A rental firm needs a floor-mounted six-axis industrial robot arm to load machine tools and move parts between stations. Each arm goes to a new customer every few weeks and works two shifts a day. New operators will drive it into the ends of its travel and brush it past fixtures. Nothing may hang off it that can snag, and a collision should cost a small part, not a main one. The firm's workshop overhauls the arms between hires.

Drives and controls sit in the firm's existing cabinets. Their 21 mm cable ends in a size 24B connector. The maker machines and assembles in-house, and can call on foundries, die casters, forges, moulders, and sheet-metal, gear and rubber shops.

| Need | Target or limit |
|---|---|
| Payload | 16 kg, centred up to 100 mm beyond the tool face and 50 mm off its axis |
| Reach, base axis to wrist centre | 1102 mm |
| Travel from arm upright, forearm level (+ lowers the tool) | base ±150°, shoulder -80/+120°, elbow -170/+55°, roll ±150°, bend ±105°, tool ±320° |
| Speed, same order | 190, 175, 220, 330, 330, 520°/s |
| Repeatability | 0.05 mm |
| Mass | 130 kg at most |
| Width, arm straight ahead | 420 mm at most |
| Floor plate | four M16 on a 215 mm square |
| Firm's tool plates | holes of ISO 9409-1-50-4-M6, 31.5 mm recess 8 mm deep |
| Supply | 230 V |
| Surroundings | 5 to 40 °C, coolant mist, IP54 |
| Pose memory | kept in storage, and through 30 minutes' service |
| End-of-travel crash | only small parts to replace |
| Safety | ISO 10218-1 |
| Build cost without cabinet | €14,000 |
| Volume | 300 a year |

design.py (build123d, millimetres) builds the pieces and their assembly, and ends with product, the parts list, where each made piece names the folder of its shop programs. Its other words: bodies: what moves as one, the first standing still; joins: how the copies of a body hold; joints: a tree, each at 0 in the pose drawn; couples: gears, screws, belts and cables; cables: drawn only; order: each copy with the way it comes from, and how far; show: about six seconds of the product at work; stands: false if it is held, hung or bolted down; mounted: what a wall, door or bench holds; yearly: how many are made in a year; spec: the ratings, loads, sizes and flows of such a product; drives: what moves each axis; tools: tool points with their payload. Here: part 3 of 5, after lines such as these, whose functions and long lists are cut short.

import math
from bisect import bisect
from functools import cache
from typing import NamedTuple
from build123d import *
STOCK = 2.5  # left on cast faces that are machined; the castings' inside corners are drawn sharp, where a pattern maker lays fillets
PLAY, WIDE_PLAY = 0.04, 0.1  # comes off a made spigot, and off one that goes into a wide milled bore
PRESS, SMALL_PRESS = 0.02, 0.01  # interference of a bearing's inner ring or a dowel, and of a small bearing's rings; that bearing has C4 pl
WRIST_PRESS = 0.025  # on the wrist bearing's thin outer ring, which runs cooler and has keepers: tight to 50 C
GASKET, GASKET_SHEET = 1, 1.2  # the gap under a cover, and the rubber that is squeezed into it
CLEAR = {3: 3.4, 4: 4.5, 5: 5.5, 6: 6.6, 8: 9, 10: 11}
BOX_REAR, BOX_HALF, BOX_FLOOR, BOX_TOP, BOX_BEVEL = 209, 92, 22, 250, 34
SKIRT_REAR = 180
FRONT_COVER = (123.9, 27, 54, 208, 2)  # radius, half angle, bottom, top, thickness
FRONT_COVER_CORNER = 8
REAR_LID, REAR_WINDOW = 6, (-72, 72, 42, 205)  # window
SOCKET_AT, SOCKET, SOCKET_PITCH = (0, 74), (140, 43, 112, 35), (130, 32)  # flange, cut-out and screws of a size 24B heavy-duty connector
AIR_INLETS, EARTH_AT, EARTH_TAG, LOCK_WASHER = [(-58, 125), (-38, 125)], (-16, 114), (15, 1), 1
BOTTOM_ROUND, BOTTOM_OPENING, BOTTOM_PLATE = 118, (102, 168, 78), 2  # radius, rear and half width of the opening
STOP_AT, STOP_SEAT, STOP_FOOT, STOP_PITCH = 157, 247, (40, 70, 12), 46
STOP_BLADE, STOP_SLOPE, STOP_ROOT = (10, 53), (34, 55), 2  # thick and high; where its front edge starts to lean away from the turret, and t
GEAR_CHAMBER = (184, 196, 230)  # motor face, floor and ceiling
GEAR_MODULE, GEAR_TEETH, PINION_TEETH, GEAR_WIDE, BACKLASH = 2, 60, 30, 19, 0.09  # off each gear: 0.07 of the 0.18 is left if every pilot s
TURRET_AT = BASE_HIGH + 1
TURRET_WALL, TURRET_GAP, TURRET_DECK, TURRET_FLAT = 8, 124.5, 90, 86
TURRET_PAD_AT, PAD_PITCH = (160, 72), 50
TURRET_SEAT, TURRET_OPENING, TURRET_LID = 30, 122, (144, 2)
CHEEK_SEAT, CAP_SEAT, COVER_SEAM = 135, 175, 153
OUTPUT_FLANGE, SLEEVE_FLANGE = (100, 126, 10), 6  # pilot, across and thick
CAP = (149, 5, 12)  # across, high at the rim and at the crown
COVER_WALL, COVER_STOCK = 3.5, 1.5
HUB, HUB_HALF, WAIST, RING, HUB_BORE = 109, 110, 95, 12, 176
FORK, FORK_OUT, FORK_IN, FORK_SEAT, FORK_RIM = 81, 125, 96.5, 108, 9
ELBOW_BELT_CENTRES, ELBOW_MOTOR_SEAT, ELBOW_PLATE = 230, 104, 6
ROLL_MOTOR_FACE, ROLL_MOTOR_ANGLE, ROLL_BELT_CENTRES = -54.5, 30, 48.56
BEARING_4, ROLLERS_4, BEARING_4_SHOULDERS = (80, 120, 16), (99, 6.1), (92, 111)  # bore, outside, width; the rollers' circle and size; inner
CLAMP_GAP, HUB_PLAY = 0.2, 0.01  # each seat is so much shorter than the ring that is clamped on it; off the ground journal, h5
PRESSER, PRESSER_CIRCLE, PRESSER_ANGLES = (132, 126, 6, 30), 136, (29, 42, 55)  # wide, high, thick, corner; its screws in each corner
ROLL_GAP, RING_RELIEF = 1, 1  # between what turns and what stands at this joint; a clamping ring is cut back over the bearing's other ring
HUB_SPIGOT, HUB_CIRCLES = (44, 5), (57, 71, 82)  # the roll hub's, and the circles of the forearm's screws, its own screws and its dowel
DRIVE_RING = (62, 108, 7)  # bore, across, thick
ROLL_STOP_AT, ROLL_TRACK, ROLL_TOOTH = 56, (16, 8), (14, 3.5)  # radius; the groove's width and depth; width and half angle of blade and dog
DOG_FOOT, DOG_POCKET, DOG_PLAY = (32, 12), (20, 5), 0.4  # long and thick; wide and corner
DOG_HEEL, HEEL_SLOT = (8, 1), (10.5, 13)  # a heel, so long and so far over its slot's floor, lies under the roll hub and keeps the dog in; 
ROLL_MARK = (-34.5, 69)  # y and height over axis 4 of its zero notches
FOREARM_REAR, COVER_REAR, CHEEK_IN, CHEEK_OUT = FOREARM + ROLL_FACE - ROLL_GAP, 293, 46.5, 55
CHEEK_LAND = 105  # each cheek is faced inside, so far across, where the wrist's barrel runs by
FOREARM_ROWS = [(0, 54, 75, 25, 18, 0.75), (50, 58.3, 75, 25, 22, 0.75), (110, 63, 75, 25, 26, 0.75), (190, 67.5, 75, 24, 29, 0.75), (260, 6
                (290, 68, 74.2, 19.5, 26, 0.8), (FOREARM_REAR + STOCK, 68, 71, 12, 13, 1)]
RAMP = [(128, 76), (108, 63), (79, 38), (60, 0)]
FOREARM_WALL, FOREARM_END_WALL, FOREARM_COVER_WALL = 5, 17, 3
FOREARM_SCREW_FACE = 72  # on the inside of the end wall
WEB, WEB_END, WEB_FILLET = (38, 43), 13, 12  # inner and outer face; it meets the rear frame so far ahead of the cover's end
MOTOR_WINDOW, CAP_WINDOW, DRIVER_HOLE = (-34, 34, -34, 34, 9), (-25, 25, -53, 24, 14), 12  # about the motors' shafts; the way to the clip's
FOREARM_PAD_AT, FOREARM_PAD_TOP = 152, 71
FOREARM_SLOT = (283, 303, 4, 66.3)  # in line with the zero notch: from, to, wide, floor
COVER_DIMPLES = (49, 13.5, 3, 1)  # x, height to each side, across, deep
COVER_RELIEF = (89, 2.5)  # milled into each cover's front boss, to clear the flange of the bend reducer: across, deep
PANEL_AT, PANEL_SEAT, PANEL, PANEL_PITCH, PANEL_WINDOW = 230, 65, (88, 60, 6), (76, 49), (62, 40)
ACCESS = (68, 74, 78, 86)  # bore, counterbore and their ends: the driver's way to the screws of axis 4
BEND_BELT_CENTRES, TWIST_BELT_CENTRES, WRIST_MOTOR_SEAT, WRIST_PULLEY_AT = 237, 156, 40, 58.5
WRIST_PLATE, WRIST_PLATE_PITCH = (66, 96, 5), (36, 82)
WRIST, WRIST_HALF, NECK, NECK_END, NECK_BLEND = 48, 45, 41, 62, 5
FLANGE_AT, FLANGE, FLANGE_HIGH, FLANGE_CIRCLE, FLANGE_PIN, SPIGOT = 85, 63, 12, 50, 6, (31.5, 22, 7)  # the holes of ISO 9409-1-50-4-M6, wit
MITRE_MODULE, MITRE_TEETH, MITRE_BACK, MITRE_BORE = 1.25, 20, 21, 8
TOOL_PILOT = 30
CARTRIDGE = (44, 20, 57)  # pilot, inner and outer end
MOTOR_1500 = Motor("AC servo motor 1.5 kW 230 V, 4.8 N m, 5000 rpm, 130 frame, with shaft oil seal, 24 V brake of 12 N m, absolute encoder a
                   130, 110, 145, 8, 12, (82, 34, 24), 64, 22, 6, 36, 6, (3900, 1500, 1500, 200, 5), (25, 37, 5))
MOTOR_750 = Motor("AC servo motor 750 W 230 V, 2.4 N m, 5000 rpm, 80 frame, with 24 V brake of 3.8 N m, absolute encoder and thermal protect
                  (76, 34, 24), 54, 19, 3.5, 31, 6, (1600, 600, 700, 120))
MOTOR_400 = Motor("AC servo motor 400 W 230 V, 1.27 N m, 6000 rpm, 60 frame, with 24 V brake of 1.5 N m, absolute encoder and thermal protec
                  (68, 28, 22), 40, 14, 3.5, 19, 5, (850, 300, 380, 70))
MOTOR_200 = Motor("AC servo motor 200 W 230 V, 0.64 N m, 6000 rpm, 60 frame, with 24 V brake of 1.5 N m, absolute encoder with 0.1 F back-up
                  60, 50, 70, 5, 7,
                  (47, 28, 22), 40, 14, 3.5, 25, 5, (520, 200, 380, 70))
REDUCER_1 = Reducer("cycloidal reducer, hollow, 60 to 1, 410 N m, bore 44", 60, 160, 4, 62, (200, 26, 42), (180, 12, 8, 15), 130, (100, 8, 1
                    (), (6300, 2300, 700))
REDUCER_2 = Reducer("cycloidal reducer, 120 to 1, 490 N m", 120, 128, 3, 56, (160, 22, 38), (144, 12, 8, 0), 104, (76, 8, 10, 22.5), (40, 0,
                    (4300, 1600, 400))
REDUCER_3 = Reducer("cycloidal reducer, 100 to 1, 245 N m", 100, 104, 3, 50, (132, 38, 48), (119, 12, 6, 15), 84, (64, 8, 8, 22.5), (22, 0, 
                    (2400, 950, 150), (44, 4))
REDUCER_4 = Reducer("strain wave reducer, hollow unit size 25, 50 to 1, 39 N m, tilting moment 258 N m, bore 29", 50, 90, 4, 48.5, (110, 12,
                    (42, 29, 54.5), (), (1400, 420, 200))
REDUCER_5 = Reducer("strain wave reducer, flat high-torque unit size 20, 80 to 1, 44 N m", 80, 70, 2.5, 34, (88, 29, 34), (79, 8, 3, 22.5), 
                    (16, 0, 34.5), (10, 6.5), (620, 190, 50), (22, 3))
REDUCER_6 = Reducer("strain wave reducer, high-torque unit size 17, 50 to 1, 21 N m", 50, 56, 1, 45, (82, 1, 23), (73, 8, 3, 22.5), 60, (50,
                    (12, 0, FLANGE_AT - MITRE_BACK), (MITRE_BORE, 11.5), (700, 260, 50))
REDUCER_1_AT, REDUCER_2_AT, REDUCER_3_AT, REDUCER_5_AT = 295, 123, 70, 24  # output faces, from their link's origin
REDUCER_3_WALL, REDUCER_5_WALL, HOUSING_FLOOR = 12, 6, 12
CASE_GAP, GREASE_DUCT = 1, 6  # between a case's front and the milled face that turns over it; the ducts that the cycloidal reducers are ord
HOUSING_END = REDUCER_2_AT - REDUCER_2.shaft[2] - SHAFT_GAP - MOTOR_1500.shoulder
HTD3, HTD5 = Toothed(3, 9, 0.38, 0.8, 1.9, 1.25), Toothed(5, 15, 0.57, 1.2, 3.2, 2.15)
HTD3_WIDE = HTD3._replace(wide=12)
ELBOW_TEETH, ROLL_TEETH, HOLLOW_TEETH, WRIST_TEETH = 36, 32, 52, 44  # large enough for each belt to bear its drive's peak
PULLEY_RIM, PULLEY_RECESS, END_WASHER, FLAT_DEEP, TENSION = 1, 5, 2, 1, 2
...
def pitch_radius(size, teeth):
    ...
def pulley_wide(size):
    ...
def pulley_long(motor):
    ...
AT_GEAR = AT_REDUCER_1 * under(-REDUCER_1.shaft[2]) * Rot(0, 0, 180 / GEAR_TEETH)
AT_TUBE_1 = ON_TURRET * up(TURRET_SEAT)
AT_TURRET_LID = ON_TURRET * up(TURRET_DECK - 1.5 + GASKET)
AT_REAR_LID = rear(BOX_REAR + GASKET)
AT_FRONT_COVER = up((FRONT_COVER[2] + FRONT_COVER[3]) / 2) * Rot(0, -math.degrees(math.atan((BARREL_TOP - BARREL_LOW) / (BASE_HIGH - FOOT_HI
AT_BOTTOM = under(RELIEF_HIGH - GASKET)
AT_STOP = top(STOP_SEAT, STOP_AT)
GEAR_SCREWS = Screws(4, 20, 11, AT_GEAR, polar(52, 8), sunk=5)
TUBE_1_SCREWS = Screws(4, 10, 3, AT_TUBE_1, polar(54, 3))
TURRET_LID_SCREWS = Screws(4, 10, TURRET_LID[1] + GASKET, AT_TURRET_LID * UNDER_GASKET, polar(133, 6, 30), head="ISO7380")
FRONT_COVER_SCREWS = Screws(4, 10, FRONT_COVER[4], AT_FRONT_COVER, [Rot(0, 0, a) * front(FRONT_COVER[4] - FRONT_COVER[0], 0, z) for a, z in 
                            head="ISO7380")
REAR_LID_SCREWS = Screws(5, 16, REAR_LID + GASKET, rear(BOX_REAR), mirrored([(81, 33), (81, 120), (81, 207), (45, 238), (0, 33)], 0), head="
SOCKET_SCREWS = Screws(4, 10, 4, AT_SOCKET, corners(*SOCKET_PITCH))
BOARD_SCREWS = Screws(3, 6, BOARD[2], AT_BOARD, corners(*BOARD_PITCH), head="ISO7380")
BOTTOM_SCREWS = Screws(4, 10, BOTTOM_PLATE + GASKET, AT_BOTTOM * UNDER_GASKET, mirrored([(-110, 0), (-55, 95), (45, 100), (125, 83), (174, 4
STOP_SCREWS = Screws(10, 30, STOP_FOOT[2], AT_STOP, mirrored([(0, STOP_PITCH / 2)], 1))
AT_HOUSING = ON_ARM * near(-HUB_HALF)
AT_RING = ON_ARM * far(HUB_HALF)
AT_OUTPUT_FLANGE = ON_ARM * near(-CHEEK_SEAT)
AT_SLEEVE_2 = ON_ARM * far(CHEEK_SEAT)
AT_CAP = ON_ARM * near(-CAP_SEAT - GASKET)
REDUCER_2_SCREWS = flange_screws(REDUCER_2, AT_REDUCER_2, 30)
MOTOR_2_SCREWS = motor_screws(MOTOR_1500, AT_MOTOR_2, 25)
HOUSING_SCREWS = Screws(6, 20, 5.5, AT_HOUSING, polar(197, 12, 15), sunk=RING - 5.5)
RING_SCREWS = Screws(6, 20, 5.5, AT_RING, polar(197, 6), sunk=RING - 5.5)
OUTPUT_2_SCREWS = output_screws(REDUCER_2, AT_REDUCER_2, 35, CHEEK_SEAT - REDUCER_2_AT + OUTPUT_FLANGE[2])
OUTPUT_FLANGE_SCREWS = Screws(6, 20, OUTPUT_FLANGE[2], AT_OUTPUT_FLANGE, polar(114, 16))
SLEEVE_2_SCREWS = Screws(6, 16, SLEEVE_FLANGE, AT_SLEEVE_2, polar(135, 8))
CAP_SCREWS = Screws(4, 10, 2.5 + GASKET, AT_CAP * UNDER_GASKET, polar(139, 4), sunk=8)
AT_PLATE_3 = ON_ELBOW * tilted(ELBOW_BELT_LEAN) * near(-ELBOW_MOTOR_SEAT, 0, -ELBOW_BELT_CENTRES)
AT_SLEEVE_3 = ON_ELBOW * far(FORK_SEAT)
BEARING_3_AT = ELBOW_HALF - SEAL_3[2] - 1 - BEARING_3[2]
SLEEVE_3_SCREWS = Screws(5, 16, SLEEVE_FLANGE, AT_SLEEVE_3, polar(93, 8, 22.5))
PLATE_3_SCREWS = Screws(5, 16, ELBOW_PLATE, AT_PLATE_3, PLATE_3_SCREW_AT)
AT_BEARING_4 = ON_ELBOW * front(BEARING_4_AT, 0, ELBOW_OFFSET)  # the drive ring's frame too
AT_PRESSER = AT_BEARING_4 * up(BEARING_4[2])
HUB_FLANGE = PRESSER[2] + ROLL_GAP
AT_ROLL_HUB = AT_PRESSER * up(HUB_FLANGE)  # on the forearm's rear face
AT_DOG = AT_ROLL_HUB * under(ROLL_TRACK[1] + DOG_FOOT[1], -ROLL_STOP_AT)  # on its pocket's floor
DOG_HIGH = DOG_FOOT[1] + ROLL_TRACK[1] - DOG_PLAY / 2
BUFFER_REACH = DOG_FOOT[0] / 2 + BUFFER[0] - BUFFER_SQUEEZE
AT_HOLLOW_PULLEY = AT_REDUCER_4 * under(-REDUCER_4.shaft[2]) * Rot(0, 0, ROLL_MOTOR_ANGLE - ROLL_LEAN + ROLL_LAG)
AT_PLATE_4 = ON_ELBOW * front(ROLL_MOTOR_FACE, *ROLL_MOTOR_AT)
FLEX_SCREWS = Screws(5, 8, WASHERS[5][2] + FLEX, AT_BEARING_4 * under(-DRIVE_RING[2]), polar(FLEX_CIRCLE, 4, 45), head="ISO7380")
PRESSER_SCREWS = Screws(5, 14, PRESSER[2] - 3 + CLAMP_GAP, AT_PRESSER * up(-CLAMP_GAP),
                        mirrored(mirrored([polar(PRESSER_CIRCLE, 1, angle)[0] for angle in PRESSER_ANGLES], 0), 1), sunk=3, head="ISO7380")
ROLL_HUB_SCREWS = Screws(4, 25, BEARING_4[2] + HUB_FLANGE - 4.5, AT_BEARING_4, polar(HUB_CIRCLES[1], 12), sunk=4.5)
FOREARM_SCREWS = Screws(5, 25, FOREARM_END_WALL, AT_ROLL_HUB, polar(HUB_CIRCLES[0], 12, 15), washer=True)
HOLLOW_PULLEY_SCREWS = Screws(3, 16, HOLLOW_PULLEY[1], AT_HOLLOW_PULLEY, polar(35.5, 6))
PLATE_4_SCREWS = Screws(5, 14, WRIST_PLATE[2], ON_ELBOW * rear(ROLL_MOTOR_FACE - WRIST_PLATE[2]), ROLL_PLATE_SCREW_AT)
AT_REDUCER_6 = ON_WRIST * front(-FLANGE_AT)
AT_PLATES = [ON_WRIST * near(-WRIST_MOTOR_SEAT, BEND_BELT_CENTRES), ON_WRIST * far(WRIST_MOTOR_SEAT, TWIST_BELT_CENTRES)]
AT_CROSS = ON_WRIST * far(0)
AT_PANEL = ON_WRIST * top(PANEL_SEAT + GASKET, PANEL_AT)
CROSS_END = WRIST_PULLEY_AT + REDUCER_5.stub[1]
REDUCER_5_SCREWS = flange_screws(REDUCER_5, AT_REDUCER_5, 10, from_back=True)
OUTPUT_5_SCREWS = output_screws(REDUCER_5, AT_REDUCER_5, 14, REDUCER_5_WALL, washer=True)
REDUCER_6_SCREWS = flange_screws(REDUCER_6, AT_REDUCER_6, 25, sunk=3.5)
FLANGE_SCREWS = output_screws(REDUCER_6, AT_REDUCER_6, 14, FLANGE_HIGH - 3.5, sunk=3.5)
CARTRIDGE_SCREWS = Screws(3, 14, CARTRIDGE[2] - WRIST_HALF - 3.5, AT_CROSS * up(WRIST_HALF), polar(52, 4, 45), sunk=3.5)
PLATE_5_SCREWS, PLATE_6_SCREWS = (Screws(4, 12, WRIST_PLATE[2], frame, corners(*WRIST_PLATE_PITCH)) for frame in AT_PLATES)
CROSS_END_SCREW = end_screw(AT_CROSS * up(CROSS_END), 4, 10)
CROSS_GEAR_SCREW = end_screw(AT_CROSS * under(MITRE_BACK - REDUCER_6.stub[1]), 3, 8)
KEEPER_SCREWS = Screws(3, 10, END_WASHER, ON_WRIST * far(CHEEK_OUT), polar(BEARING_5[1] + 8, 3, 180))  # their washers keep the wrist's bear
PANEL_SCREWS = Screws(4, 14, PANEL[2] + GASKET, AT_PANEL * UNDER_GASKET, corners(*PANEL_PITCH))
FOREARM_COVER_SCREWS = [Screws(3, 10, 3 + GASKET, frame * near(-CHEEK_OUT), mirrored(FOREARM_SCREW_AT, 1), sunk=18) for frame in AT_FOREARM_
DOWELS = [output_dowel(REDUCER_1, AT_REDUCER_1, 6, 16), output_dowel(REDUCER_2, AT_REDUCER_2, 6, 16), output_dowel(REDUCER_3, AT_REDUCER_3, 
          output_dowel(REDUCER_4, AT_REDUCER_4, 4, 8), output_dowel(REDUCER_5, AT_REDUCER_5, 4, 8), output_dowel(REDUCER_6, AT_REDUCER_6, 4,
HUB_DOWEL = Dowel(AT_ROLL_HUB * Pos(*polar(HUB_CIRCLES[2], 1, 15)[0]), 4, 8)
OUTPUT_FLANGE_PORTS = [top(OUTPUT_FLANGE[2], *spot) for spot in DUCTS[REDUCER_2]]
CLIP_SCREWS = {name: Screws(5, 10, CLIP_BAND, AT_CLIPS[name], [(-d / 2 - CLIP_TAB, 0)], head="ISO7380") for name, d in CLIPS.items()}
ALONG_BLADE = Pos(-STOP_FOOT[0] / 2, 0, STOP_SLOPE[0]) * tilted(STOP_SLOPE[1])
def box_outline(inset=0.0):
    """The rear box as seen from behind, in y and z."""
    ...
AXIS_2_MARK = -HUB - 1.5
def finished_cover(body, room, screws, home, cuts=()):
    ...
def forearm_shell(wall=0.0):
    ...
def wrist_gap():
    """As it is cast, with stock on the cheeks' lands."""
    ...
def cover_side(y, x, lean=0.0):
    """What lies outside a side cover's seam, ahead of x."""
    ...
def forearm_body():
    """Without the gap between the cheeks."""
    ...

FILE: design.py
def side_web(s, motor, other):
    """The web on the side s, with a frame and two ledges under this side's motor plate."""
    (inner, outer), end, low = WEB, COVER_REAR - WEB_END, FOREARM_ROWS[4][1] - FOREARM_WALL
    half, high = MOTOR_WINDOW[1], MOTOR_WINDOW[3]
    with BuildPart() as web:
        add([block(RAMP[-1][0], end + 10, s * inner, s * outer, -100, 100), block(end - WEB_FILLET, end + 10, s * inner, s * 100, -100, 100)])
        add(prism(hull(oblong(0, end, -low, low, WEB_FILLET)), s * outer, s * 101), mode=Mode.SUBTRACT)
        add([block(motor - half - 8, motor + half + 9, s * (inner - 3), s * outer, -100, 100),
             *[block(motor - 26, motor + 26, s * (WRIST_MOTOR_SEAT - 9), s * outer, k * high, k * 100) for k in (1, -1)]])
        add([prism(Pos(x, 0) * hull(oblong(*window)), 0, s * (outer + 1)) for x, window in ((motor, MOTOR_WINDOW), (other, CAP_WINDOW))], mode=Mode.SUBTRACT)
    return web.part


@cache
def forearm_room():  # what the core takes out
    w, (bore, mouth, step, end) = FOREARM_WALL, ACCESS
    along = lambda d, x0, x1: rod(d, (x0, 0, 0), (x1, 0, 0))
    ramp = [(x + w + 3 * z / RAMP[0][1], z) for x, z in RAMP]
    webs = [side_web(-1, BEND_BELT_CENTRES, TWIST_BELT_CENTRES), side_web(1, TWIST_BELT_CENTRES, BEND_BELT_CENTRES)]
    with BuildPart() as room:
        add(forearm_shell(w))
        add([prism(polygon([*ramp, *[(x, -z) for x, z in ramp[-2::-1]], (-90, -ramp[0][1]), (-90, ramp[0][1])]), -100, 100),
             block(FOREARM_REAR - FOREARM_END_WALL - STOCK, 400, -100, 100, -100, 100)], mode=Mode.SUBTRACT)
        add(webs, mode=Mode.SUBTRACT)
        add([*both(block(COVER_REAR - WEB_END, COVER_REAR + 5, CHEEK_OUT - 8, 100, -100, 100)), along(mouth + 9, 40, end + STOCK),
             block(PANEL_AT - 46, PANEL_AT + 46, -WEB[0] - 1, WEB[0] + 1, PANEL_SEAT - 10, 100),
             block(FOREARM_PAD_AT - 7, FOREARM_PAD_AT + 7, -WEB[0] - 1, WEB[0] + 1, 58, 100), *CLIP_SCREWS["Forearm"].bosses(ON_WRIST, 14, -14, 0, 13),
             ON_WRIST.inverse() * AT_DOG * block(-25, DOG_POCKET[0] / 2 + w, -BUFFER_REACH - w, BUFFER_REACH + w, -w, w)], mode=Mode.SUBTRACT)
        add([boss for screws in FOREARM_COVER_SCREWS for boss in screws.bosses(ON_WRIST, 9, -12, 25)], mode=Mode.SUBTRACT)
        add([along(bore - 2 * STOCK, 40, end + 4), along(mouth, 40, step - STOCK), along(HUB_SPIGOT[0] - 2 * STOCK, FOREARM_REAR - 25, FOREARM_REAR + 30),
             rod(REDUCER_5.body - 2 * STOCK, (0, -80, 0), (0, 80, 0)),
             slab(hull(oblong(PANEL_AT - PANEL_WINDOW[0] / 2, PANEL_AT + PANEL_WINDOW[0] / 2, -PANEL_WINDOW[1] / 2, PANEL_WINDOW[1] / 2, 8)), 50, PANEL_SEAT + 20)])
    return room.part


BEARING_5_AT = CHEEK_OUT - BEARING_5[2]
FOREARM_SEATS = [
    Seat(rear(FOREARM_REAR), HUB_SPIGOT[0], 0, -FOREARM_END_WALL - STOCK - 0.5, 0),
    Seat(front(FOREARM_REAR - FOREARM_END_WALL), FOREARM_SCREW_FACE, STOCK + 1, 0),
    Seat(near(-REDUCER_5_AT - REDUCER_5.flange[1]), REDUCER_5.flange[0] + 1, 2, 0),
    Seat(near(-REDUCER_5_AT - REDUCER_5.flange[1]), REDUCER_5.body, 0, -7.5, 0),
    Seat(far(BEARING_5_AT), BEARING_5[1] - WRIST_PRESS, CHEEK_OUT - BEARING_5_AT, 0, CHEEK_OUT - BEARING_5_AT),
    Seat(far(BEARING_5_AT), BEARING_5[1] - 4, 0, -STOCK - 2),
    *[Seat(side(y), CHEEK_LAND, STOCK + 1, 0) for side, y in ((far, -CHEEK_IN), (near, CHEEK_IN))],
    Seat(front(ACCESS[2]), ACCESS[1] - 1, STOCK + 1, 0),
    Seat(front(ACCESS[2]), ACCESS[0], 0, ACCESS[2] - ACCESS[3] - STOCK - 0.5),
    Seat(rear(ACCESS[3]), ACCESS[1] - 1, STOCK + 1, 0)]
DOG_POCKET_OUTLINE = oblong(-DOG_POCKET[0] / 2, DOG_POCKET[0] / 2, -BUFFER_REACH, BUFFER_REACH, DOG_POCKET[1])
HEEL_SLOT_OUTLINE = [(HEEL_SLOT[0], s * HEEL_SLOT[1], DOG_POCKET[1]) for s in (1, -1)]
WRIST_PLATE_PAD = oblong(-38, 38, -WRIST_PLATE[1] / 2 - 1, WRIST_PLATE[1] / 2 + 1, 6)
PANEL_PAD = oblong(-PANEL[0] / 2 - 1, PANEL[0] / 2 + 1, -PANEL[1] / 2 - 1, PANEL[1] / 2 + 1, 7)
FOREARM_HOLES = [
    *FOREARM_SCREWS.passed(ON_WRIST), HUB_DOWEL.hole(ON_WRIST),
    Drilled(far(WEB[1], *tuple(CLIP_SCREWS["Forearm"].within(ON_WRIST)[0].position)[::2]), DRIVER_HOLE, WEB[1] - WEB[0] + 1, above=0.5, finish="flat"),
    *[thread(top(FOREARM_PAD_TOP, FOREARM_PAD_AT, y), 5, 8, above=1) for y in (-PAD_PITCH / 2, PAD_PITCH / 2)],
    *holes_for(ON_WRIST, open_ended=(REDUCER_5_SCREWS, PLATE_5_SCREWS, PLATE_6_SCREWS, PANEL_SCREWS, KEEPER_SCREWS))]
FOREARM_JIG_HOLES = holes_for(ON_WRIST, blind=(*FOREARM_COVER_SCREWS, CLIP_SCREWS["Forearm"]))
FOREARM_NOTCHES = [notch(rear(FOREARM_REAR, *ROLL_MARK), 10), notch(near(-CHEEK_OUT, 0, FOREARM_ROWS[0][1] + 1.5), CHEEK_OUT - CHEEK_IN + 1)]


@cache
def forearm_casting():
    return forearm_body() - wrist_gap() - forearm_room()


def make_forearm():
    pads = [(AT_PLATES[0], WRIST_PLATE_PAD), (AT_PLATES[1], WRIST_PLATE_PAD), (AT_PANEL * UNDER_GASKET, PANEL_PAD)]
    with BuildPart() as forearm:
        add(forearm_casting())
        add([*both(cover_side(CHEEK_OUT, COVER_REAR)), block(FOREARM_REAR, 400, -100, 100, -100, 100)], mode=Mode.SUBTRACT)
        add([ON_WRIST.inverse() * frame * slab(hull(face), 0, 4) for frame, face in pads], mode=Mode.SUBTRACT)
        add(slab(hull([(x, ROLL_MARK[0], FOREARM_SLOT[2] / 2) for x in FOREARM_SLOT[:2]]), FOREARM_SLOT[3], 80), mode=Mode.SUBTRACT)
        add([rear(FOREARM_REAR) * spun(ring_profile(2 * ROLL_STOP_AT - ROLL_TRACK[0], 2 * ROLL_STOP_AT + ROLL_TRACK[0], -ROLL_TRACK[1], 1)),
             *[ON_WRIST.inverse() * AT_DOG * slab(hull(outline), floor, DOG_HIGH + 1) for outline, floor in ((DOG_POCKET_OUTLINE, 0), (HEEL_SLOT_OUTLINE, DOG_FOOT[1]))]],
            mode=Mode.SUBTRACT)
        machine(FOREARM_SEATS + FOREARM_NOTCHES)
        machine(FOREARM_HOLES + FOREARM_JIG_HOLES)
    return forearm.part


FOREARM_COVER = near(-CHEEK_OUT - GASKET)  # the near cover's frame; the far one is the same piece, turned over


COVER_END = COVER_REAR - 0.8
FOREARM_COVER_DIMPLES = [notch(top(FOREARM_ROWS[0][2] - CHEEK_OUT - GASKET, COVER_DIMPLES[0], s * COVER_DIMPLES[1]), COVER_DIMPLES[3], COVER_DIMPLES[2])
                         for s in (1, -1)]
FOREARM_COVER_RELIEF = Seat(FLIP, COVER_RELIEF[0], 0, -COVER_RELIEF[1])


def forearm_cover_body():
    return FOREARM_COVER.inverse() * forearm_shell() & prism(polygon([(-100, -COVER_STOCK), (COVER_END, -COVER_STOCK), (COVER_END - 0.8, 40),
            (-100, 40)]), -100, 100)


def forearm_cover_room():
    with BuildPart() as room:
        add(FOREARM_COVER.inverse() * forearm_shell(FOREARM_COVER_WALL))
        add(prism(polygon([(-100, -4), (COVER_END - 5, -4), (COVER_END - 7, 40), (-100, 40)]), -100, 100), mode=Mode.INTERSECT)
        add(FOREARM_COVER_SCREWS[0].bosses(ON_WRIST * FOREARM_COVER, 10, -6.5, 21, 12), mode=Mode.SUBTRACT)
    return room.part


def make_forearm_cover():
    return finished_cover(forearm_cover_body(), forearm_cover_room(), FOREARM_COVER_SCREWS[0], ON_WRIST * FOREARM_COVER, [*FOREARM_COVER_DIMPLES, FOREARM_COVER_RELIEF])


# ================================================================ wrist body: A356, parted at z = 0
@cache
def wrist_body():
    with BuildPart() as body:
        add(blended(rod(2 * WRIST, (0, -60, 0), (0, 60, 0)), rod(2 * NECK, (0, 0, 0), (-80, 0, 0)), NECK_BLEND))
        add(Rot(90, 0, 0) * drafted([(-NECK_END - STOCK - 1, -WRIST_HALF - STOCK - 1), (60, -WRIST_HALF - STOCK - 1), (60, WRIST_HALF + STOCK + 1),
                                     (-NECK_END - STOCK - 1, WRIST_HALF + STOCK + 1)], 60), mode=Mode.INTERSECT)
    return body.part


CASE_5_POCKET = REDUCER_5_AT + REDUCER_5.front - CASE_GAP


@cache
def wrist_room():  # what the core takes out
    wall, pocket, hole = REDUCER_5_WALL + STOCK - REDUCER_5_AT, REDUCER_5.body / 2 + 1 - STOCK, REDUCER_5.spigot[0] / 2 - STOCK
    with BuildPart() as room:
        add(Rot(-90, 0, 0) * spun([(0, -70), (pocket, -70), (pocket, -CASE_5_POCKET - STOCK), (hole, -CASE_5_POCKET - STOCK), (hole, wall),
                                   (34, wall), (37, wall + 4), (37, 17),
                                   (CARTRIDGE[0] / 2 - STOCK, 30), (CARTRIDGE[0] / 2 - STOCK, 70), (0, 70)]))
        add([rod(REDUCER_6.body - 2 * STOCK, (-NECK_END - 25, 0, 0), (-41, 0, 0)), rod(28.5, (-45, 0, 0), (0, 0, 0))])
    return room.part


GREASE_PLUG_AT = top(WRIST - 4, -8)
WRIST_SEATS = [
    Seat(near(-CASE_5_POCKET), REDUCER_5.body + 2, WRIST_HALF - CASE_5_POCKET, 0),
    Seat(near(-REDUCER_5_AT), REDUCER_5.output + 2, REDUCER_5.front - CASE_GAP, 0),
    Seat(near(-REDUCER_5_AT), REDUCER_5.spigot[0], 0, -REDUCER_5_WALL, 0),
    Seat(far(WRIST_HALF), CARTRIDGE[0], 0, -24, 0),
    Seat(far(REDUCER_5_WALL - REDUCER_5_AT), CARTRIDGE[0] - 0.5, 4, 0),
    Seat(front(-NECK_END), REDUCER_6.body, 0, FLANGE_AT - REDUCER_6.length - NECK_END - 0.5, 0),
    Seat(GREASE_PLUG_AT, 15, 4.5, 0),
    Seat(top(NECK - 2, -47), 22, 8, 0)]
WRIST_HOLES = [*OUTPUT_5_SCREWS.passed(ON_WRIST), DOWELS[4].hole(ON_WRIST, through=REDUCER_5_WALL), thread(GREASE_PLUG_AT, 8, 9.5, finish="through", fine=1),
               *holes_for(ON_WRIST, blind=(REDUCER_6_SCREWS, CARTRIDGE_SCREWS))]
WRIST_NOTCHES = [notch(near(-WRIST_HALF, 0, WRIST + 1.5), 12), notch(front(-NECK_END, *polar(2 * NECK + 3, 1, 135)[0]), 14)]  # axis 6's is gauged to the flange's pin hole


@cache
def wrist_casting():
    return wrist_body() - wrist_room()


def make_wrist_body():
    with BuildPart() as wrist:
        add(wrist_casting())
        add([*both(block(-80, 80, WRIST_HALF, 60, -60, 60)), block(-80, -NECK_END, -60, 60, -60, 60)], mode=Mode.SUBTRACT)
        machine(WRIST_SEATS + WRIST_NOTCHES)
        machine(WRIST_HOLES)
    return wrist.part


# ================================================================ turned pieces: a profile of (radius, z), and holes
def ring_profile(bore, outside, low, high):
    return [(bore / 2, low), (outside / 2, low), (outside / 2, high), (bore / 2, high)]


def sleeve_profile(bearing, long, pilot_long, flange):
    """A hollow journal and its pilot below z = 0, with the flange above."""
    bore, journal, pilot = bearing[0] / 2 - 5, (bearing[0] - PLAY) / 2, (bearing[0] + SLEEVE_STEP - WIDE_PLAY) / 2
    return [(bore, -long), (journal, -long), (journal, -pilot_long - 1), (pilot, -pilot_long + 1), (pilot, 0), (flange / 2, 0), (flange / 2, SLEEVE_FLANGE),
            (bore, SLEEVE_FLANGE)]


def turned_piece(profile, holes=()):
    with BuildPart() as piece:
        with BuildSketch(Plane.XZ):
            with BuildLine():
                points = chamfered(profile)
                for a, b in zip(points[-1:] + points, points):
                    RadiusArc(a[:2], b[:2], -b[2]) if b[2:] else Line(a[:2], b)
            make_face()
        revolve(axis=Axis.Z)
        if holes:
            machine(holes)
    return piece.part


# The shoulder's drive housing; only its rim shows.
HOUSING_SEAT, HOUSING_BACK = REDUCER_2_AT - REDUCER_2.flange[2] - HUB_HALF, HOUSING_END - HUB_HALF
HOUSING_PROFILE = [(MOTOR_1500.pilot / 2, HOUSING_BACK), (HUB_BORE / 2 - 4, HOUSING_BACK), (HUB_BORE / 2 - 4, -20), ((HUB_BORE - WIDE_PLAY) / 2, -16),
                   ((HUB_BORE - WIDE_PLAY) / 2, 0), (HUB, 0), (HUB, RING),
                   (REDUCER_2.flange[0] / 2 + 1, RING), (REDUCER_2.flange[0] / 2 + 1, HOUSING_SEAT), (REDUCER_2.body / 2, HOUSING_SEAT),
                   (REDUCER_2.body / 2, HOUSING_BACK + HOUSING_FLOOR - 1), (MOTOR_1500.pilot / 2, HOUSING_BACK + HOUSING_FLOOR - 1)]
HOUSING_HOLES = HOUSING_SCREWS.cleared(AT_HOUSING) + REDUCER_2_SCREWS.tapped(AT_HOUSING) + MOTOR_2_SCREWS.tapped(AT_HOUSING)
HOUSING_NOTCH = notch(top(RING, AXIS_2_MARK), RING + 0.5)
BEARING_2_AT = RING - SEAL_2[2] - 1 - BEARING_2[2]
RING_PROFILE = [(BEARING_2[1] / 2 - 4, BEARING_2_AT - 4), ((HUB_BORE - WIDE_PLAY) / 2, BEARING_2_AT - 4), ((HUB_BORE - WIDE_PLAY) / 2, 0), (HUB, 0), (HUB, RING),
                (warm_seat(BEARING_2) / 2, RING),
                (warm_seat(BEARING_2) / 2, BEARING_2_AT), (BEARING_2[1] / 2 - 4, BEARING_2_AT)]
RING_HOLES = RING_SCREWS.cleared(AT_RING)
OUTPUT_PILOT = (40, 3)
OUTPUT_FLANGE_PROFILE = [(12, REDUCER_2_AT - CHEEK_SEAT - OUTPUT_PILOT[1] + 0.5), ((OUTPUT_PILOT[0] - PLAY) / 2, REDUCER_2_AT - CHEEK_SEAT - OUTPUT_PILOT[1] + 0.5),
                         ((OUTPUT_PILOT[0] - PLAY) / 2, REDUCER_2_AT - CHEEK_SEAT),
                         ((OUTPUT_FLANGE[0] - PLAY) / 2, REDUCER_2_AT - CHEEK_SEAT), ((OUTPUT_FLANGE[0] - PLAY) / 2, 0), (OUTPUT_FLANGE[1] / 2, 0),
                         (OUTPUT_FLANGE[1] / 2, OUTPUT_FLANGE[2]), (12, OUTPUT_FLANGE[2])]
OUTPUT_FLANGE_HOLES = [*OUTPUT_2_SCREWS.cleared(AT_OUTPUT_FLANGE), *OUTPUT_FLANGE_SCREWS.cleared(AT_OUTPUT_FLANGE),
                       *[Drilled(place, 7, OUTPUT_2_SCREWS.grip + 0.5, (8, 10, 1)) for place in OUTPUT_FLANGE_PORTS]]
OUTPUT_FLANGE_SLOT = DOWELS[1].slot(AT_OUTPUT_FLANGE)
SLEEVE_2_PROFILE = sleeve_profile(BEARING_2, CHEEK_SEAT - HUB_HALF - BEARING_2_AT, CHEEK_SEAT - TURRET_GAP, 148)
SLEEVE_2_HOLES = SLEEVE_2_SCREWS.cleared(AT_SLEEVE_2)
SLEEVE_3_PROFILE = sleeve_profile(BEARING_3, FORK_SEAT - BEARING_3_AT, FORK_SEAT - FORK_IN, 104)
SLEEVE_3_HOLES = SLEEVE_3_SCREWS.cleared(AT_SLEEVE_3)
TUBE_1_END = GEAR_CHAMBER[0] - TURRET_AT - TURRET_SEAT
TUBE_1_PROFILE = [(TUBE_1[1] / 2, TUBE_1_END), (SEAL_LEAD[0] / 2, TUBE_1_END), ((TUBE_1[0] - PLAY) / 2, TUBE_1_END + SEAL_LEAD[1]),
                  ((TUBE_1[0] - PLAY) / 2, 0), (32, 0), (32, TUBE_1_SCREWS.grip), (TUBE_1[1] / 2, TUBE_1_SCREWS.grip)]
TUBE_1_HOLES = TUBE_1_SCREWS.cleared(AT_TUBE_1)
HUB_LONG, HUB_JOURNAL = HUB_FLANGE + BEARING_4[2] - CLAMP_GAP, (BEARING_4[0] - HUB_PLAY) / 2
ROLL_HUB_PROFILE = [(TUBE_4[0] / 2, -HUB_LONG), (HUB_JOURNAL, -HUB_LONG), (HUB_JOURNAL, -HUB_FLANGE), (BEARING_4_SHOULDERS[0] / 2, -HUB_FLANGE),
                    (BEARING_4_SHOULDERS[0] / 2, 0), ((HUB_SPIGOT[0] - PLAY) / 2, 0), ((HUB_SPIGOT[0] - PLAY) / 2, HUB_SPIGOT[1]), (TUBE_4[1] / 2, HUB_SPIGOT[1]),
                    (TUBE_4[1] / 2, TUBE_4_GRIP - HUB_LONG), (TUBE_4[0] / 2, TUBE_4_GRIP - HUB_LONG)]
ROLL_HUB_HOLES = [*ROLL_HUB_SCREWS.cleared(AT_ROLL_HUB), *FOREARM_SCREWS.tapped(AT_ROLL_HUB),
                  Drilled(AT_ROLL_HUB.inverse() * HUB_DOWEL.place, HUB_DOWEL.d - PRESS, HUB_DOWEL.length / 2, finish="reamed")]
DRIVE_RING_PROFILE = [(DRIVE_RING[0] / 2, -DRIVE_RING[2]), (DRIVE_RING[1] / 2, -DRIVE_RING[2]), (DRIVE_RING[1] / 2, -RING_RELIEF),
                      (BEARING_4_SHOULDERS[0] / 2, -RING_RELIEF), (BEARING_4_SHOULDERS[0] / 2, 0), (DRIVE_RING[0] / 2, 0)]
DRIVE_RING_HOLES = holes_for(AT_BEARING_4, open_ended=(ROLL_HUB_SCREWS, FLEX_SCREWS))
DRIVE_RING_NOTCHES = [notch(Pos(*spot), DRIVE_RING[2] + 0.5) for spot in polar(*REDUCER_4.output_bolts[:2], REDUCER_4.output_bolts[3])]  # for the output's screws
AT_TUBE_4 = AT_ROLL_HUB * under(TUBE_4_GRIP - HUB_LONG)
TUBE_4_FREE, TUBE_4_SEAT = TUBE_4[0] / 2 - 0.1, (TUBE_4[0] + TUBE_PRESS) / 2
TUBE_4_PROFILE = [(TUBE_4[1] / 2, 0), (TUBE_4_FREE, 0), (TUBE_4_FREE, 2), (TUBE_4_SEAT, 3), (TUBE_4_SEAT, TUBE_4_GRIP), (TUBE_4_FREE, TUBE_4_GRIP + 1),
                  (TUBE_4_FREE, TUBE_4_LONG), (TUBE_4[1] / 2, TUBE_4_LONG)]
PRESSER_BORES = [Seat(up(0), BEARING_4_SHOULDERS[0] + 2 * ROLL_GAP, PRESSER[2] + ROLL_TRACK[1], -1), Seat(under(RING_RELIEF), ROLLERS_4[0] + 7, RING_RELIEF, 0)]
PRESSER_HOLES = PRESSER_SCREWS.cleared(AT_PRESSER)
BLADE_TOP = PRESSER[2] + ROLL_TRACK[1] - 0.5
CAP_DOME = 810
CAP_PROFILE = [(0, 6), (52, 6), (62, 0), (CAP[0] / 2, 0), (CAP[0] / 2, CAP[1] - 1.5), (CAP[0] / 2 - 4, CAP[1] + 1.5), (CAP[0] / 2 - 11, CAP[2] - 2.5),
               (0, CAP[2], CAP_DOME)]

CAP_HOLES = CAP_SCREWS.cleared(AT_CAP)
STOP_HOLES = STOP_SCREWS.cleared(AT_STOP)
CROSS_BEARINGS_AT = (MITRE_BACK, CARTRIDGE[2] - BEARING_CROSS[2])
CROSS_JOURNAL, CROSS_SEAT = (BEARING_CROSS[0] + SMALL_PRESS) / 2, (BEARING_CROSS[1] - SMALL_PRESS) / 2
CARTRIDGE_PROFILE = [(CROSS_SEAT, CARTRIDGE[1]), ((CARTRIDGE[0] - PLAY) / 2, CARTRIDGE[1]), ((CARTRIDGE[0] - PLAY) / 2, WRIST_HALF),
                     ((BEARING_5[0] + PRESS) / 2, WRIST_HALF), ((BEARING_5[0] + PRESS) / 2, CARTRIDGE[2]),
                     (CROSS_SEAT, CARTRIDGE[2]), (CROSS_SEAT, CROSS_BEARINGS_AT[1]), (10.5, CROSS_BEARINGS_AT[1]), (10.5, MITRE_BACK + BEARING_CROSS[2]),
                     (CROSS_SEAT, MITRE_BACK + BEARING_CROSS[2])]
CARTRIDGE_HOLES = CARTRIDGE_SCREWS.cleared(AT_CROSS)
CROSS_START, CROSS_COLLAR = MITRE_BACK - REDUCER_6.stub[1], CARTRIDGE[2] + END_FLOAT
CROSS_PROFILE = [(0, CROSS_START), ((MITRE_BORE - PLAY) / 2, CROSS_START), ((MITRE_BORE - PLAY) / 2, MITRE_BACK), (CROSS_JOURNAL, MITRE_BACK),
                 (CROSS_JOURNAL, CROSS_COLLAR), (7.5, CROSS_COLLAR), (7.5, WRIST_PULLEY_AT),
                 ((REDUCER_5.stub[0] - PLAY) / 2, WRIST_PULLEY_AT), ((REDUCER_5.stub[0] - PLAY) / 2, CROSS_END), (0, CROSS_END)]
CROSS_HOLES = CROSS_END_SCREW.tapped(AT_CROSS) + CROSS_GEAR_SCREW.tapped(AT_CROSS)
CROSS_FLATS = [(MITRE_BORE, CROSS_START, MITRE_BACK), (REDUCER_5.stub[0], WRIST_PULLEY_AT, CROSS_END)]
FLANGE_PROFILE = [((TOOL_PILOT - PLAY) / 2, -OUTPUT_PILOT[1] + 0.5), ((TOOL_PILOT - PLAY) / 2, 0), (FLANGE / 2, 0), (FLANGE / 2, FLANGE_HIGH),
                  (SPIGOT[0] / 2, FLANGE_HIGH),
                  (SPIGOT[0] / 2, FLANGE_HIGH + SPIGOT[2]), (SPIGOT[1] / 2, FLANGE_HIGH + SPIGOT[2]), (SPIGOT[1] / 2, FLANGE_HIGH + 1), (0, FLANGE_HIGH + 1),
                  (0, -OUTPUT_PILOT[1] + 0.5)]
FLANGE_HOLES = [*FLANGE_SCREWS.cleared(AT_REDUCER_6), *[through(FLANGE_HIGH, (x, y), 6) for x, y in polar(FLANGE_CIRCLE, 4, 45)],
                Drilled(top(FLANGE_HIGH, 0, FLANGE_CIRCLE / 2), FLANGE_PIN, FLANGE_HIGH + 0.5, finish="reamed")]
FLANGE_SLOT = DOWELS[5].slot(AT_REDUCER_6)


def make_drive_housing():
    return turned_piece(HOUSING_PROFILE, [*HOUSING_HOLES, HOUSING_NOTCH])


def make_bearing_ring():
    return turned_piece(RING_PROFILE, RING_HOLES)


def make_output_flange():
    return turned_piece(OUTPUT_FLANGE_PROFILE, [*OUTPUT_FLANGE_HOLES, OUTPUT_FLANGE_SLOT])


def make_shoulder_sleeve():
    return turned_piece(SLEEVE_2_PROFILE, SLEEVE_2_HOLES)


def make_elbow_sleeve():
    return turned_piece(SLEEVE_3_PROFILE, SLEEVE_3_HOLES)


def make_base_tube():
    return turned_piece(TUBE_1_PROFILE, TUBE_1_HOLES)


def make_roll_tube():
    return turned_piece(TUBE_4_PROFILE)


def make_roll_hub():
    return turned_piece(ROLL_HUB_PROFILE, ROLL_HUB_HOLES)


def make_drive_ring():
    return turned_piece(DRIVE_RING_PROFILE, DRIVE_RING_HOLES + DRIVE_RING_NOTCHES)


def stop_tooth(middle, heel=0):
    """The section of the roll stop's blade and dog, about axis 4: their flanks are radial, and so meet flat."""
    wide, half_angle = ROLL_TOOTH
    return sector(ROLL_STOP_AT - wide / 2 - heel, ROLL_STOP_AT + wide / 2, half_angle, middle)


def presser_face():
    return centred(PRESSER[0], PRESSER[1], PRESSER[3])


def make_presser_ring():
    with BuildPart() as ring:
        extrude(presser_face(), PRESSER[2], dir=(0, 0, 1))
        extrude(stop_tooth(0), BLADE_TOP, dir=(0, 0, 1))
        machine(PRESSER_BORES + PRESSER_HOLES)
    return ring.part


def dog_foot_face():
    return centred(DOG_POCKET[0] - DOG_PLAY, DOG_FOOT[0], 1)


def dog_tooth_face():
    return Pos(ROLL_STOP_AT, 0) * stop_tooth(180, DOG_HEEL[0])


def make_roll_stop():
    with BuildPart() as dog:
        extrude(dog_foot_face(), DOG_FOOT[1], dir=(0, 0, 1))
        extrude(dog_tooth_face(), DOG_HIGH, dir=(0, 0, 1))
        add(block((DOG_POCKET[0] - DOG_PLAY) / 2, 30, -10, 10, 0, DOG_FOOT[1] + DOG_HEEL[1]), mode=Mode.SUBTRACT)
    return dog.part


def make_shoulder_cap():
    return turned_piece(CAP_PROFILE, CAP_HOLES)


def make_stop_post():
    (long, wide, thick), (blade, high) = STOP_FOOT, STOP_BLADE
    with BuildPart() as post:
        with BuildSketch(Plane.YZ) as profile:
            Rectangle(wide, thick, align=(Align.CENTER, Align.MIN))
            Rectangle(blade, high, align=(Align.CENTER, Align.MIN))
            fillet([v for v in profile.vertices() if abs(v.Y - thick) < 0.1 and abs(v.X) < blade], STOP_ROOT)
        extrude(amount=long / 2, both=True)
        add(ALONG_BLADE * block(0, long, -blade, blade, 0, long), mode=Mode.SUBTRACT)
        machine(STOP_HOLES)
    return post.part


def make_cross_cartridge():
    return turned_piece(CARTRIDGE_PROFILE, CARTRIDGE_HOLES)


def make_tool_flange():
    return turned_piece(FLANGE_PROFILE, [*FLANGE_HOLES, FLANGE_SLOT])


def flat(d, z0, z1):
    """What is cut from a round of this size for its driving flat."""
    return block(d / 2 - FLAT_DEEP, d, -d, d, z0, z1)


def make_cross_shaft():
    with BuildPart() as shaft:
        add(turned_piece(CROSS_PROFILE, CROSS_HOLES))
        add([flat(d - PLAY, z0, z1) for d, z0, z1 in CROSS_FLATS], mode=Mode.SUBTRACT)
    return shaft.part


# ================================================================ gears, pulleys and belts
def half_tooth(module, teeth, r, backlash):
    """Half the angle that an involute tooth takes at radius r."""
    pressure, pitch = math.radians(20), module * teeth / 2
    roll = lambda a: math.tan(a) - a
    return (math.pi * module / 2 - backlash) / (2 * pitch) + roll(pressure) - roll(math.acos(min(pitch * math.cos(pressure) / r, 1)))


def spur_face(teeth):
    pitch = GEAR_MODULE * teeth / 2
    root, tip = pitch - 1.25 * GEAR_MODULE, pitch + GEAR_MODULE
    low = max(root + 0.3, pitch * math.cos(math.radians(20)))
    spot = lambda k, s, r: Vector(r, 0).rotate(Axis.Z, math.degrees(math.tau * k / teeth + s * half_tooth(GEAR_MODULE, teeth, r, BACKLASH)))
    edges = []
    for k in range(teeth):
        edges += [Edge.make_line(spot(k, -1, root), spot(k, -1, low)), Edge.make_three_point_arc(*(spot(k, -1, r) for r in (low, pitch, tip))),
                  Edge.make_line(spot(k, -1, tip), spot(k, 1, tip)),
                  Edge.make_three_point_arc(*(spot(k, 1, r) for r in (tip, pitch, low))), Edge.make_line(spot(k, 1, low), spot(k, 1, root)),
                  Edge.make_line(spot(k, 1, root), spot(k + 1, -1, root))]
    return Face(Wire(edges))


GEAR_PILOT, GEAR_SEAT = 3, REDUCER_1.shaft[0] / 2
GEAR_TIP, PINION_TIP = (GEAR_MODULE * (teeth + 2) / 2 for teeth in (GEAR_TEETH, PINION_TEETH))
GEAR_PROFILE = [(GEAR_SEAT, 0), (GEAR_SEAT, -GEAR_PILOT), (GEAR_TIP, -GEAR_PILOT), (GEAR_TIP, GEAR_WIDE - GEAR_PILOT),
                (REDUCER_1.shaft[1] / 2 - 1, GEAR_WIDE - GEAR_PILOT),
                (REDUCER_1.shaft[1] / 2 - 1, 0)]
GEAR_HOLES = GEAR_SCREWS.cleared(AT_GEAR)
PINION_TEETH_AT = (20, MOTOR_1500.end + 0.5 + PULLEY_RECESS)
PINION_PROFILE = [(MOTOR_1500.shaft / 2, MOTOR_1500.shoulder), (20, MOTOR_1500.shoulder), (20, PINION_TEETH_AT[0]), (PINION_TIP, PINION_TEETH_AT[0]),
                  (PINION_TIP, PINION_TEETH_AT[1]), (17, PINION_TEETH_AT[1]),
                  (17, MOTOR_1500.end + 0.5), (MOTOR_1500.shaft / 2, MOTOR_1500.end + 0.5)]


def keyway_depth(motor):
    return motor.shaft / 2 + motor.key / 2 - 0.2


def keyway(motor, z0, z1):
    return block(0, keyway_depth(motor), -motor.key / 2, motor.key / 2, z0, z1)


def make_centre_gear():
    with BuildPart() as gear:
        add(turned_piece(GEAR_PROFILE, GEAR_HOLES))
        add(slab(spur_face(GEAR_TEETH), -10, 30), mode=Mode.INTERSECT)
    return gear.part


def make_pinion():
    with BuildPart() as pinion:
        add(turned_piece(PINION_PROFILE))
        add(slab(spur_face(PINION_TEETH), 0, 50), mode=Mode.INTERSECT)
        add(keyway(MOTOR_1500, 0, 50), mode=Mode.SUBTRACT)
    return pinion.part


def make_mitre_gear():
    """The cones' apex is the origin; the hub lies toward +z."""
    m, pitch = MITRE_MODULE, MITRE_MODULE * MITRE_TEETH / 2
    cone, inner, k = pitch * math.sqrt(2), 0.72, math.sqrt(0.5)
    on_back = lambda h, f=1.0: (f * (pitch + h * k), f * (pitch - h * k))
    virtual = MITRE_TEETH * math.sqrt(2)
    half_gap = lambda h: (cone + h) * (math.pi / virtual - half_tooth(m, virtual, cone + h, 0.14))
    heights = (-1.25 * m, -0.5 * m, 0, 0.5 * m, 1.15 * m)
    outline = [(on_back(h)[0], s * half_gap(h), on_back(h)[1]) for s, rows in ((1, heights), (-1, heights[::-1])) for h in rows]
    gap = Solid.make_loft([Wire.make_polygon([Vector(p) * f for p in outline]) for f in (0.6, 1.1)], ruled=True)
    face = CROSS_START - 0.5
    with BuildPart() as gear:
        add(spun([(0, face), (5.6, face), (5.6, on_back(-2 * m, inner)[1] - 1.6), on_back(-0.2 * m, inner - 0.03), on_back(m, inner), on_back(m), on_back(-2 * m),
                  (7.5, on_back(-2 * m)[1] + 1), (7.5, MITRE_BACK), (0, MITRE_BACK)]))
        add([gap.rotate(Axis.Z, 360 * n / MITRE_TEETH) for n in range(MITRE_TEETH)], mode=Mode.SUBTRACT)
        add(rod(MITRE_BORE, (0, 0, 0), (0, 0, 30)) - flat(MITRE_BORE, 0, 30), mode=Mode.SUBTRACT)
    return gear.part


def groove_circle(size, teeth):
    return 2 * (pitch_radius(size, teeth) - size.land - size.deep) + size.groove


def grooves(size, teeth, z0, z1):
    return [rod(size.groove, (x, y, z0), (x, y, z1)) for x, y in polar(groove_circle(size, teeth), teeth)]


def pulley(size, teeth, long, bore, hole, open_end=False):
    """A bought flanged pulley from z = 0 to long, with its hub toward z = 0 and a recess for the end washer. An open end has no flange: the belt slides on there."""
    tip, start = pitch_radius(size, teeth) - size.land, long - pulley_wide(size)
    with BuildPart() as wheel:
        add(rod(2 * tip, (0, 0, start), (0, 0, long)))
        add(grooves(size, teeth, start + PULLEY_RIM, long if open_end else long - PULLEY_RIM), mode=Mode.SUBTRACT)
        add([rod(2 * tip + 4, (0, 0, z), (0, 0, z + PULLEY_RIM)) for z in (start, long - PULLEY_RIM)[:2 - open_end]] + [rod(bore + 9, (0, 0, 0), (0, 0, long))])
        add([hole, rod(bore + 7, (0, 0, long - PULLEY_RECESS), (0, 0, long))], mode=Mode.SUBTRACT)
    return wheel.part


def motor_pulley(motor, size, teeth):
    return pulley(size, teeth, pulley_long(motor), motor.shaft, rod(motor.shaft, (0, 0, 0), (0, 0, 50)) + keyway(motor, 0, 50))


def driven_pulley(unit, size, teeth):
    d = unit.stub[0]
    return pulley(size, teeth, pulley_wide(size), d, rod(d, (0, 0, 0), (0, 0, 50)) - flat(d, 0, 50), open_end=True)


def make_roll_motor_pulley():
    return motor_pulley(MOTOR_400, HTD3_WIDE, ROLL_TEETH)


def make_wrist_motor_pulley():
    return motor_pulley(MOTOR_200, HTD3, WRIST_TEETH)


def make_wrist_pulley():
    return driven_pulley(REDUCER_5, HTD3, WRIST_TEETH)


def make_elbow_motor_pulley():
    return motor_pulley(MOTOR_750, HTD5, ELBOW_TEETH)


def make_elbow_pulley():
    return driven_pulley(REDUCER_3, HTD5, ELBOW_TEETH)


HOLLOW_TIP = pitch_radius(HTD3, HOLLOW_TEETH) - HTD3.land
HOLLOW_PROFILE = [(REDUCER_4.shaft[0] / 2, 0), (REDUCER_4.shaft[0] / 2, -HOLLOW_PILOT), (HOLLOW_TIP + 1, -HOLLOW_PILOT), (HOLLOW_TIP + 1, HOLLOW_PULLEY[1]),
                  (HOLLOW_PULLEY[0] / 2, HOLLOW_PULLEY[1]), (HOLLOW_PULLEY[0] / 2, 0)]
HOLLOW_HOLES = HOLLOW_PULLEY_SCREWS.cleared(AT_HOLLOW_PULLEY)


@cache
def pulley_bar_face():
    """The section of HTD 3M pulley bar: each groove has a round root, and flanks that open into a radius on the tips."""
    root, centre = HTD3.groove / 2, groove_circle(HTD3, HOLLOW_TEETH) / 2
    reach, inner = root + TIP_RADIUS, HOLLOW_TIP - TIP_RADIUS
    half = math.degrees(math.acos((centre ** 2 + inner ** 2 - reach ** 2) / (2 * centre * inner)))
    spot = lambda r, angle: Vector(r, 0).rotate(Axis.Z, angle)
    edges = []
    for k in range(HOLLOW_TEETH):
        middle, pitch = 360 * k / HOLLOW_TEETH, 360 / HOLLOW_TEETH
        flanks = []
        for s in (-1, 1):
            pivot, tip = spot(inner, middle + s * half), spot(HOLLOW_TIP, middle + s * half)
            flanks.append(pivot + (spot(centre, middle) - pivot) * (TIP_RADIUS / reach))
            edges.append(Edge.make_three_point_arc(tip, pivot + (tip + flanks[-1] - pivot * 2).normalized() * TIP_RADIUS, flanks[-1]))
        edges += [Edge.make_three_point_arc(flanks[0], spot(centre - root, middle), flanks[1]),
                  Edge.make_line(spot(HOLLOW_TIP, middle + half), spot(HOLLOW_TIP, middle + pitch - half))]
    return Face(Wire(edges))


def make_hollow_pulley():
    with BuildPart() as wheel:
        extrude(Pos(0, 0, -HOLLOW_PILOT) * pulley_bar_face(), HOLLOW_PILOT + HOLLOW_PULLEY[1], dir=(0, 0, 1))
        add(turned_piece(HOLLOW_PROFILE, HOLLOW_HOLES), mode=Mode.INTERSECT)
    return wheel.part


def belt(size, first, second, centres):
    """Round a pulley of first teeth at the origin and one of second at x = centres; a tooth sits where the upper run leaves the first."""
    r1, r2 = pitch_radius(size, first), pitch_radius(size, second)
    a = math.asin((r1 - r2) / centres)
    run, wrap = centres * math.cos(a), r2 * (math.pi - 2 * a)
    count = round((2 * run + wrap + r1 * (math.pi + 2 * a)) / size.pitch)

    def spot(s, h):
        if 0 <= s < run:
            return (r1 + h) * math.sin(a) + s * math.cos(a), (r1 + h) * math.cos(a) - s * math.sin(a)
        if run <= s < run + wrap:
            t = math.pi / 2 - a - (s - run) / r2
            return centres + (r2 + h) * math.cos(t), (r2 + h) * math.sin(t)
        if run + wrap <= s < 2 * run + wrap:
            return centres + (r2 + h) * math.sin(a) - (s - run - wrap) * math.cos(a), -(r2 + h) * math.cos(a) - (s - run - wrap) * math.sin(a)
        t = a - math.pi / 2 - (s - 2 * run - wrap) / r1 if s > 0 else math.pi / 2 - a - s / r1
        return (r1 + h) * math.cos(t), (r1 + h) * math.sin(t)
    tooth = [(-0.44 * size.groove, 0), (-0.25 * size.groove, 0.8 * size.deep), (0.25 * size.groove, 0.8 * size.deep), (0.44 * size.groove, 0)]
    inside = Wire.make_polygon([spot(k * size.pitch + u, 0.02 - size.land - v) for k in range(count) for u, v in tooth])
    with BuildPart() as band:
        extrude(Face(hull([(0, 0, r1 + size.back), (centres, 0, r2 + size.back)]).outer_wire(), [inside]), size.wide / 2, dir=(0, 0, 1), both=True)
    return band.part


def make_elbow_belt():
    return belt(HTD5, ELBOW_TEETH, ELBOW_TEETH, ELBOW_BELT_CENTRES)


def make_roll_belt():
    return belt(HTD3_WIDE, ROLL_TEETH, HOLLOW_TEETH, ROLL_BELT_CENTRES)


def make_bend_belt():
    return belt(HTD3, WRIST_TEETH, WRIST_TEETH, BEND_BELT_CENTRES)


def make_twist_belt():
    return belt(HTD3, WRIST_TEETH, WRIST_TEETH, TWIST_BELT_CENTRES)


# ================================================================ pieces cut from sheet: an outline with its holes, and a thickness
def disc(d, x=0.0, y=0.0):
    return Face(Wire.make_circle(d / 2, Plane((x, y, 0))))


def spots(screws, home):
    return [(place.position.X, place.position.Y) for place in screws.within(home)]


def bolt_holes(screws, home):
    return [disc(CLEAR[screws.size], *spot) for spot in spots(screws, home)]


def slots(screws, home, way):
    """Slots in which a motor's plate slides to tighten its belt."""
    u, v = (TENSION * f(math.radians(way)) for f in (math.cos, math.sin))
    return [hull([(x - u, y - v, CLEAR[screws.size] / 2), (x + u, y + v, CLEAR[screws.size] / 2)]) for x, y in spots(screws, home)]


def cut_out(outline, holes):
    return (outline - holes).faces()[0]


def sheet_piece(face, thickness, holes=()):
    with BuildPart() as piece:
        extrude(face, thickness, dir=(0, 0, 1))
        if holes:
            machine(holes)
    return piece.part


def motor_plate(outline, motor, screws, home, way):
    return cut_out(outline, [disc(motor.pilot + 0.3), *slots(screws, home, way)])


def motor_threads(screws, home, thickness):
    return [through(thickness, spot, screws.size) for spot in spots(screws, home)]


@cache
def rear_lid_face():
    return cut_out(hull(box_outline(1)), [*bolt_holes(REAR_LID_SCREWS, AT_REAR_LID),
                                          Pos(*SOCKET_AT) * hull(oblong(-SOCKET[2] / 2, SOCKET[2] / 2, -SOCKET[3] / 2, SOCKET[3] / 2, 3))])


REAR_LID_HOLES = [*[through(REAR_LID, spot, 4) for spot in spots(SOCKET_SCREWS, AT_REAR_LID)], *[through(REAR_LID, spot, 8) for spot in AIR_INLETS],
                  *[through(REAR_LID, spot, 3) for spot in spots(BOARD_SCREWS, AT_REAR_LID)], through(REAR_LID, EARTH_AT, 5)]


def make_rear_lid():
    return sheet_piece(rear_lid_face(), REAR_LID, REAR_LID_HOLES)


def bottom_plate_face():
    outline = disc(2 * BOTTOM_ROUND) + hull(oblong(20, SKIRT_REAR, 3.5 - BOX_HALF, BOX_HALF - 3.5, 8))
    return cut_out(outline, bolt_holes(BOTTOM_SCREWS, AT_BOTTOM))


def make_bottom_plate():
    return sheet_piece(bottom_plate_face(), BOTTOM_PLATE)


def turret_lid_face():
    return cut_out(disc(TURRET_LID[0]), bolt_holes(TURRET_LID_SCREWS, AT_TURRET_LID))


def make_turret_lid():
    return sheet_piece(turret_lid_face(), TURRET_LID[1])


def rolled_sheet(radius, thick, angle, high):
    """A round-cornered sheet on the barrel, with its outside at radius, the angle to each side of -x."""
    with BuildPart() as sheet:
        with BuildSketch(Plane.XZ.rotated((0, 0, -angle))):
            with Locations((thick / 2 - radius, 0)):
                Rectangle(thick, high)
        revolve(axis=Axis.Z, revolution_arc=2 * angle)
        fillet(sheet.edges().group_by(SortBy.LENGTH)[0], FRONT_COVER_CORNER)
    return sheet.part


def make_front_cover():
    radius, angle, low, high, thick = FRONT_COVER
    with BuildPart() as cover:
        add(rolled_sheet(radius, thick, angle, high - low))
        machine(FRONT_COVER_SCREWS.cleared(AT_FRONT_COVER))
    return cover.part


def elbow_plate_face():
    outline = hull(oblong(-54, 54, 11, 60, 7)) + hull(oblong(-40, 40, -40, 30, 12))
    return motor_plate(outline, MOTOR_750, PLATE_3_SCREWS, AT_PLATE_3, 90)


def roll_plate_face():
    ears = [hull([(x, y, 6.5), (math.copysign(20, x), y, 6.5)]) + hull([(x - 1.2, y - 2.2, 6.5), (x + 1.2, y + 2.2, 6.5)]) for x,
            y in spots(PLATE_4_SCREWS, AT_PLATE_4)]
    outline = hull(oblong(-30, 30, -30, 30, 5)) + ears[0] + hull(oblong(-50, -20, -6, 30, 6))
    return motor_plate(outline, MOTOR_400, PLATE_4_SCREWS, AT_PLATE_4, 90 - ROLL_MOTOR_ANGLE)
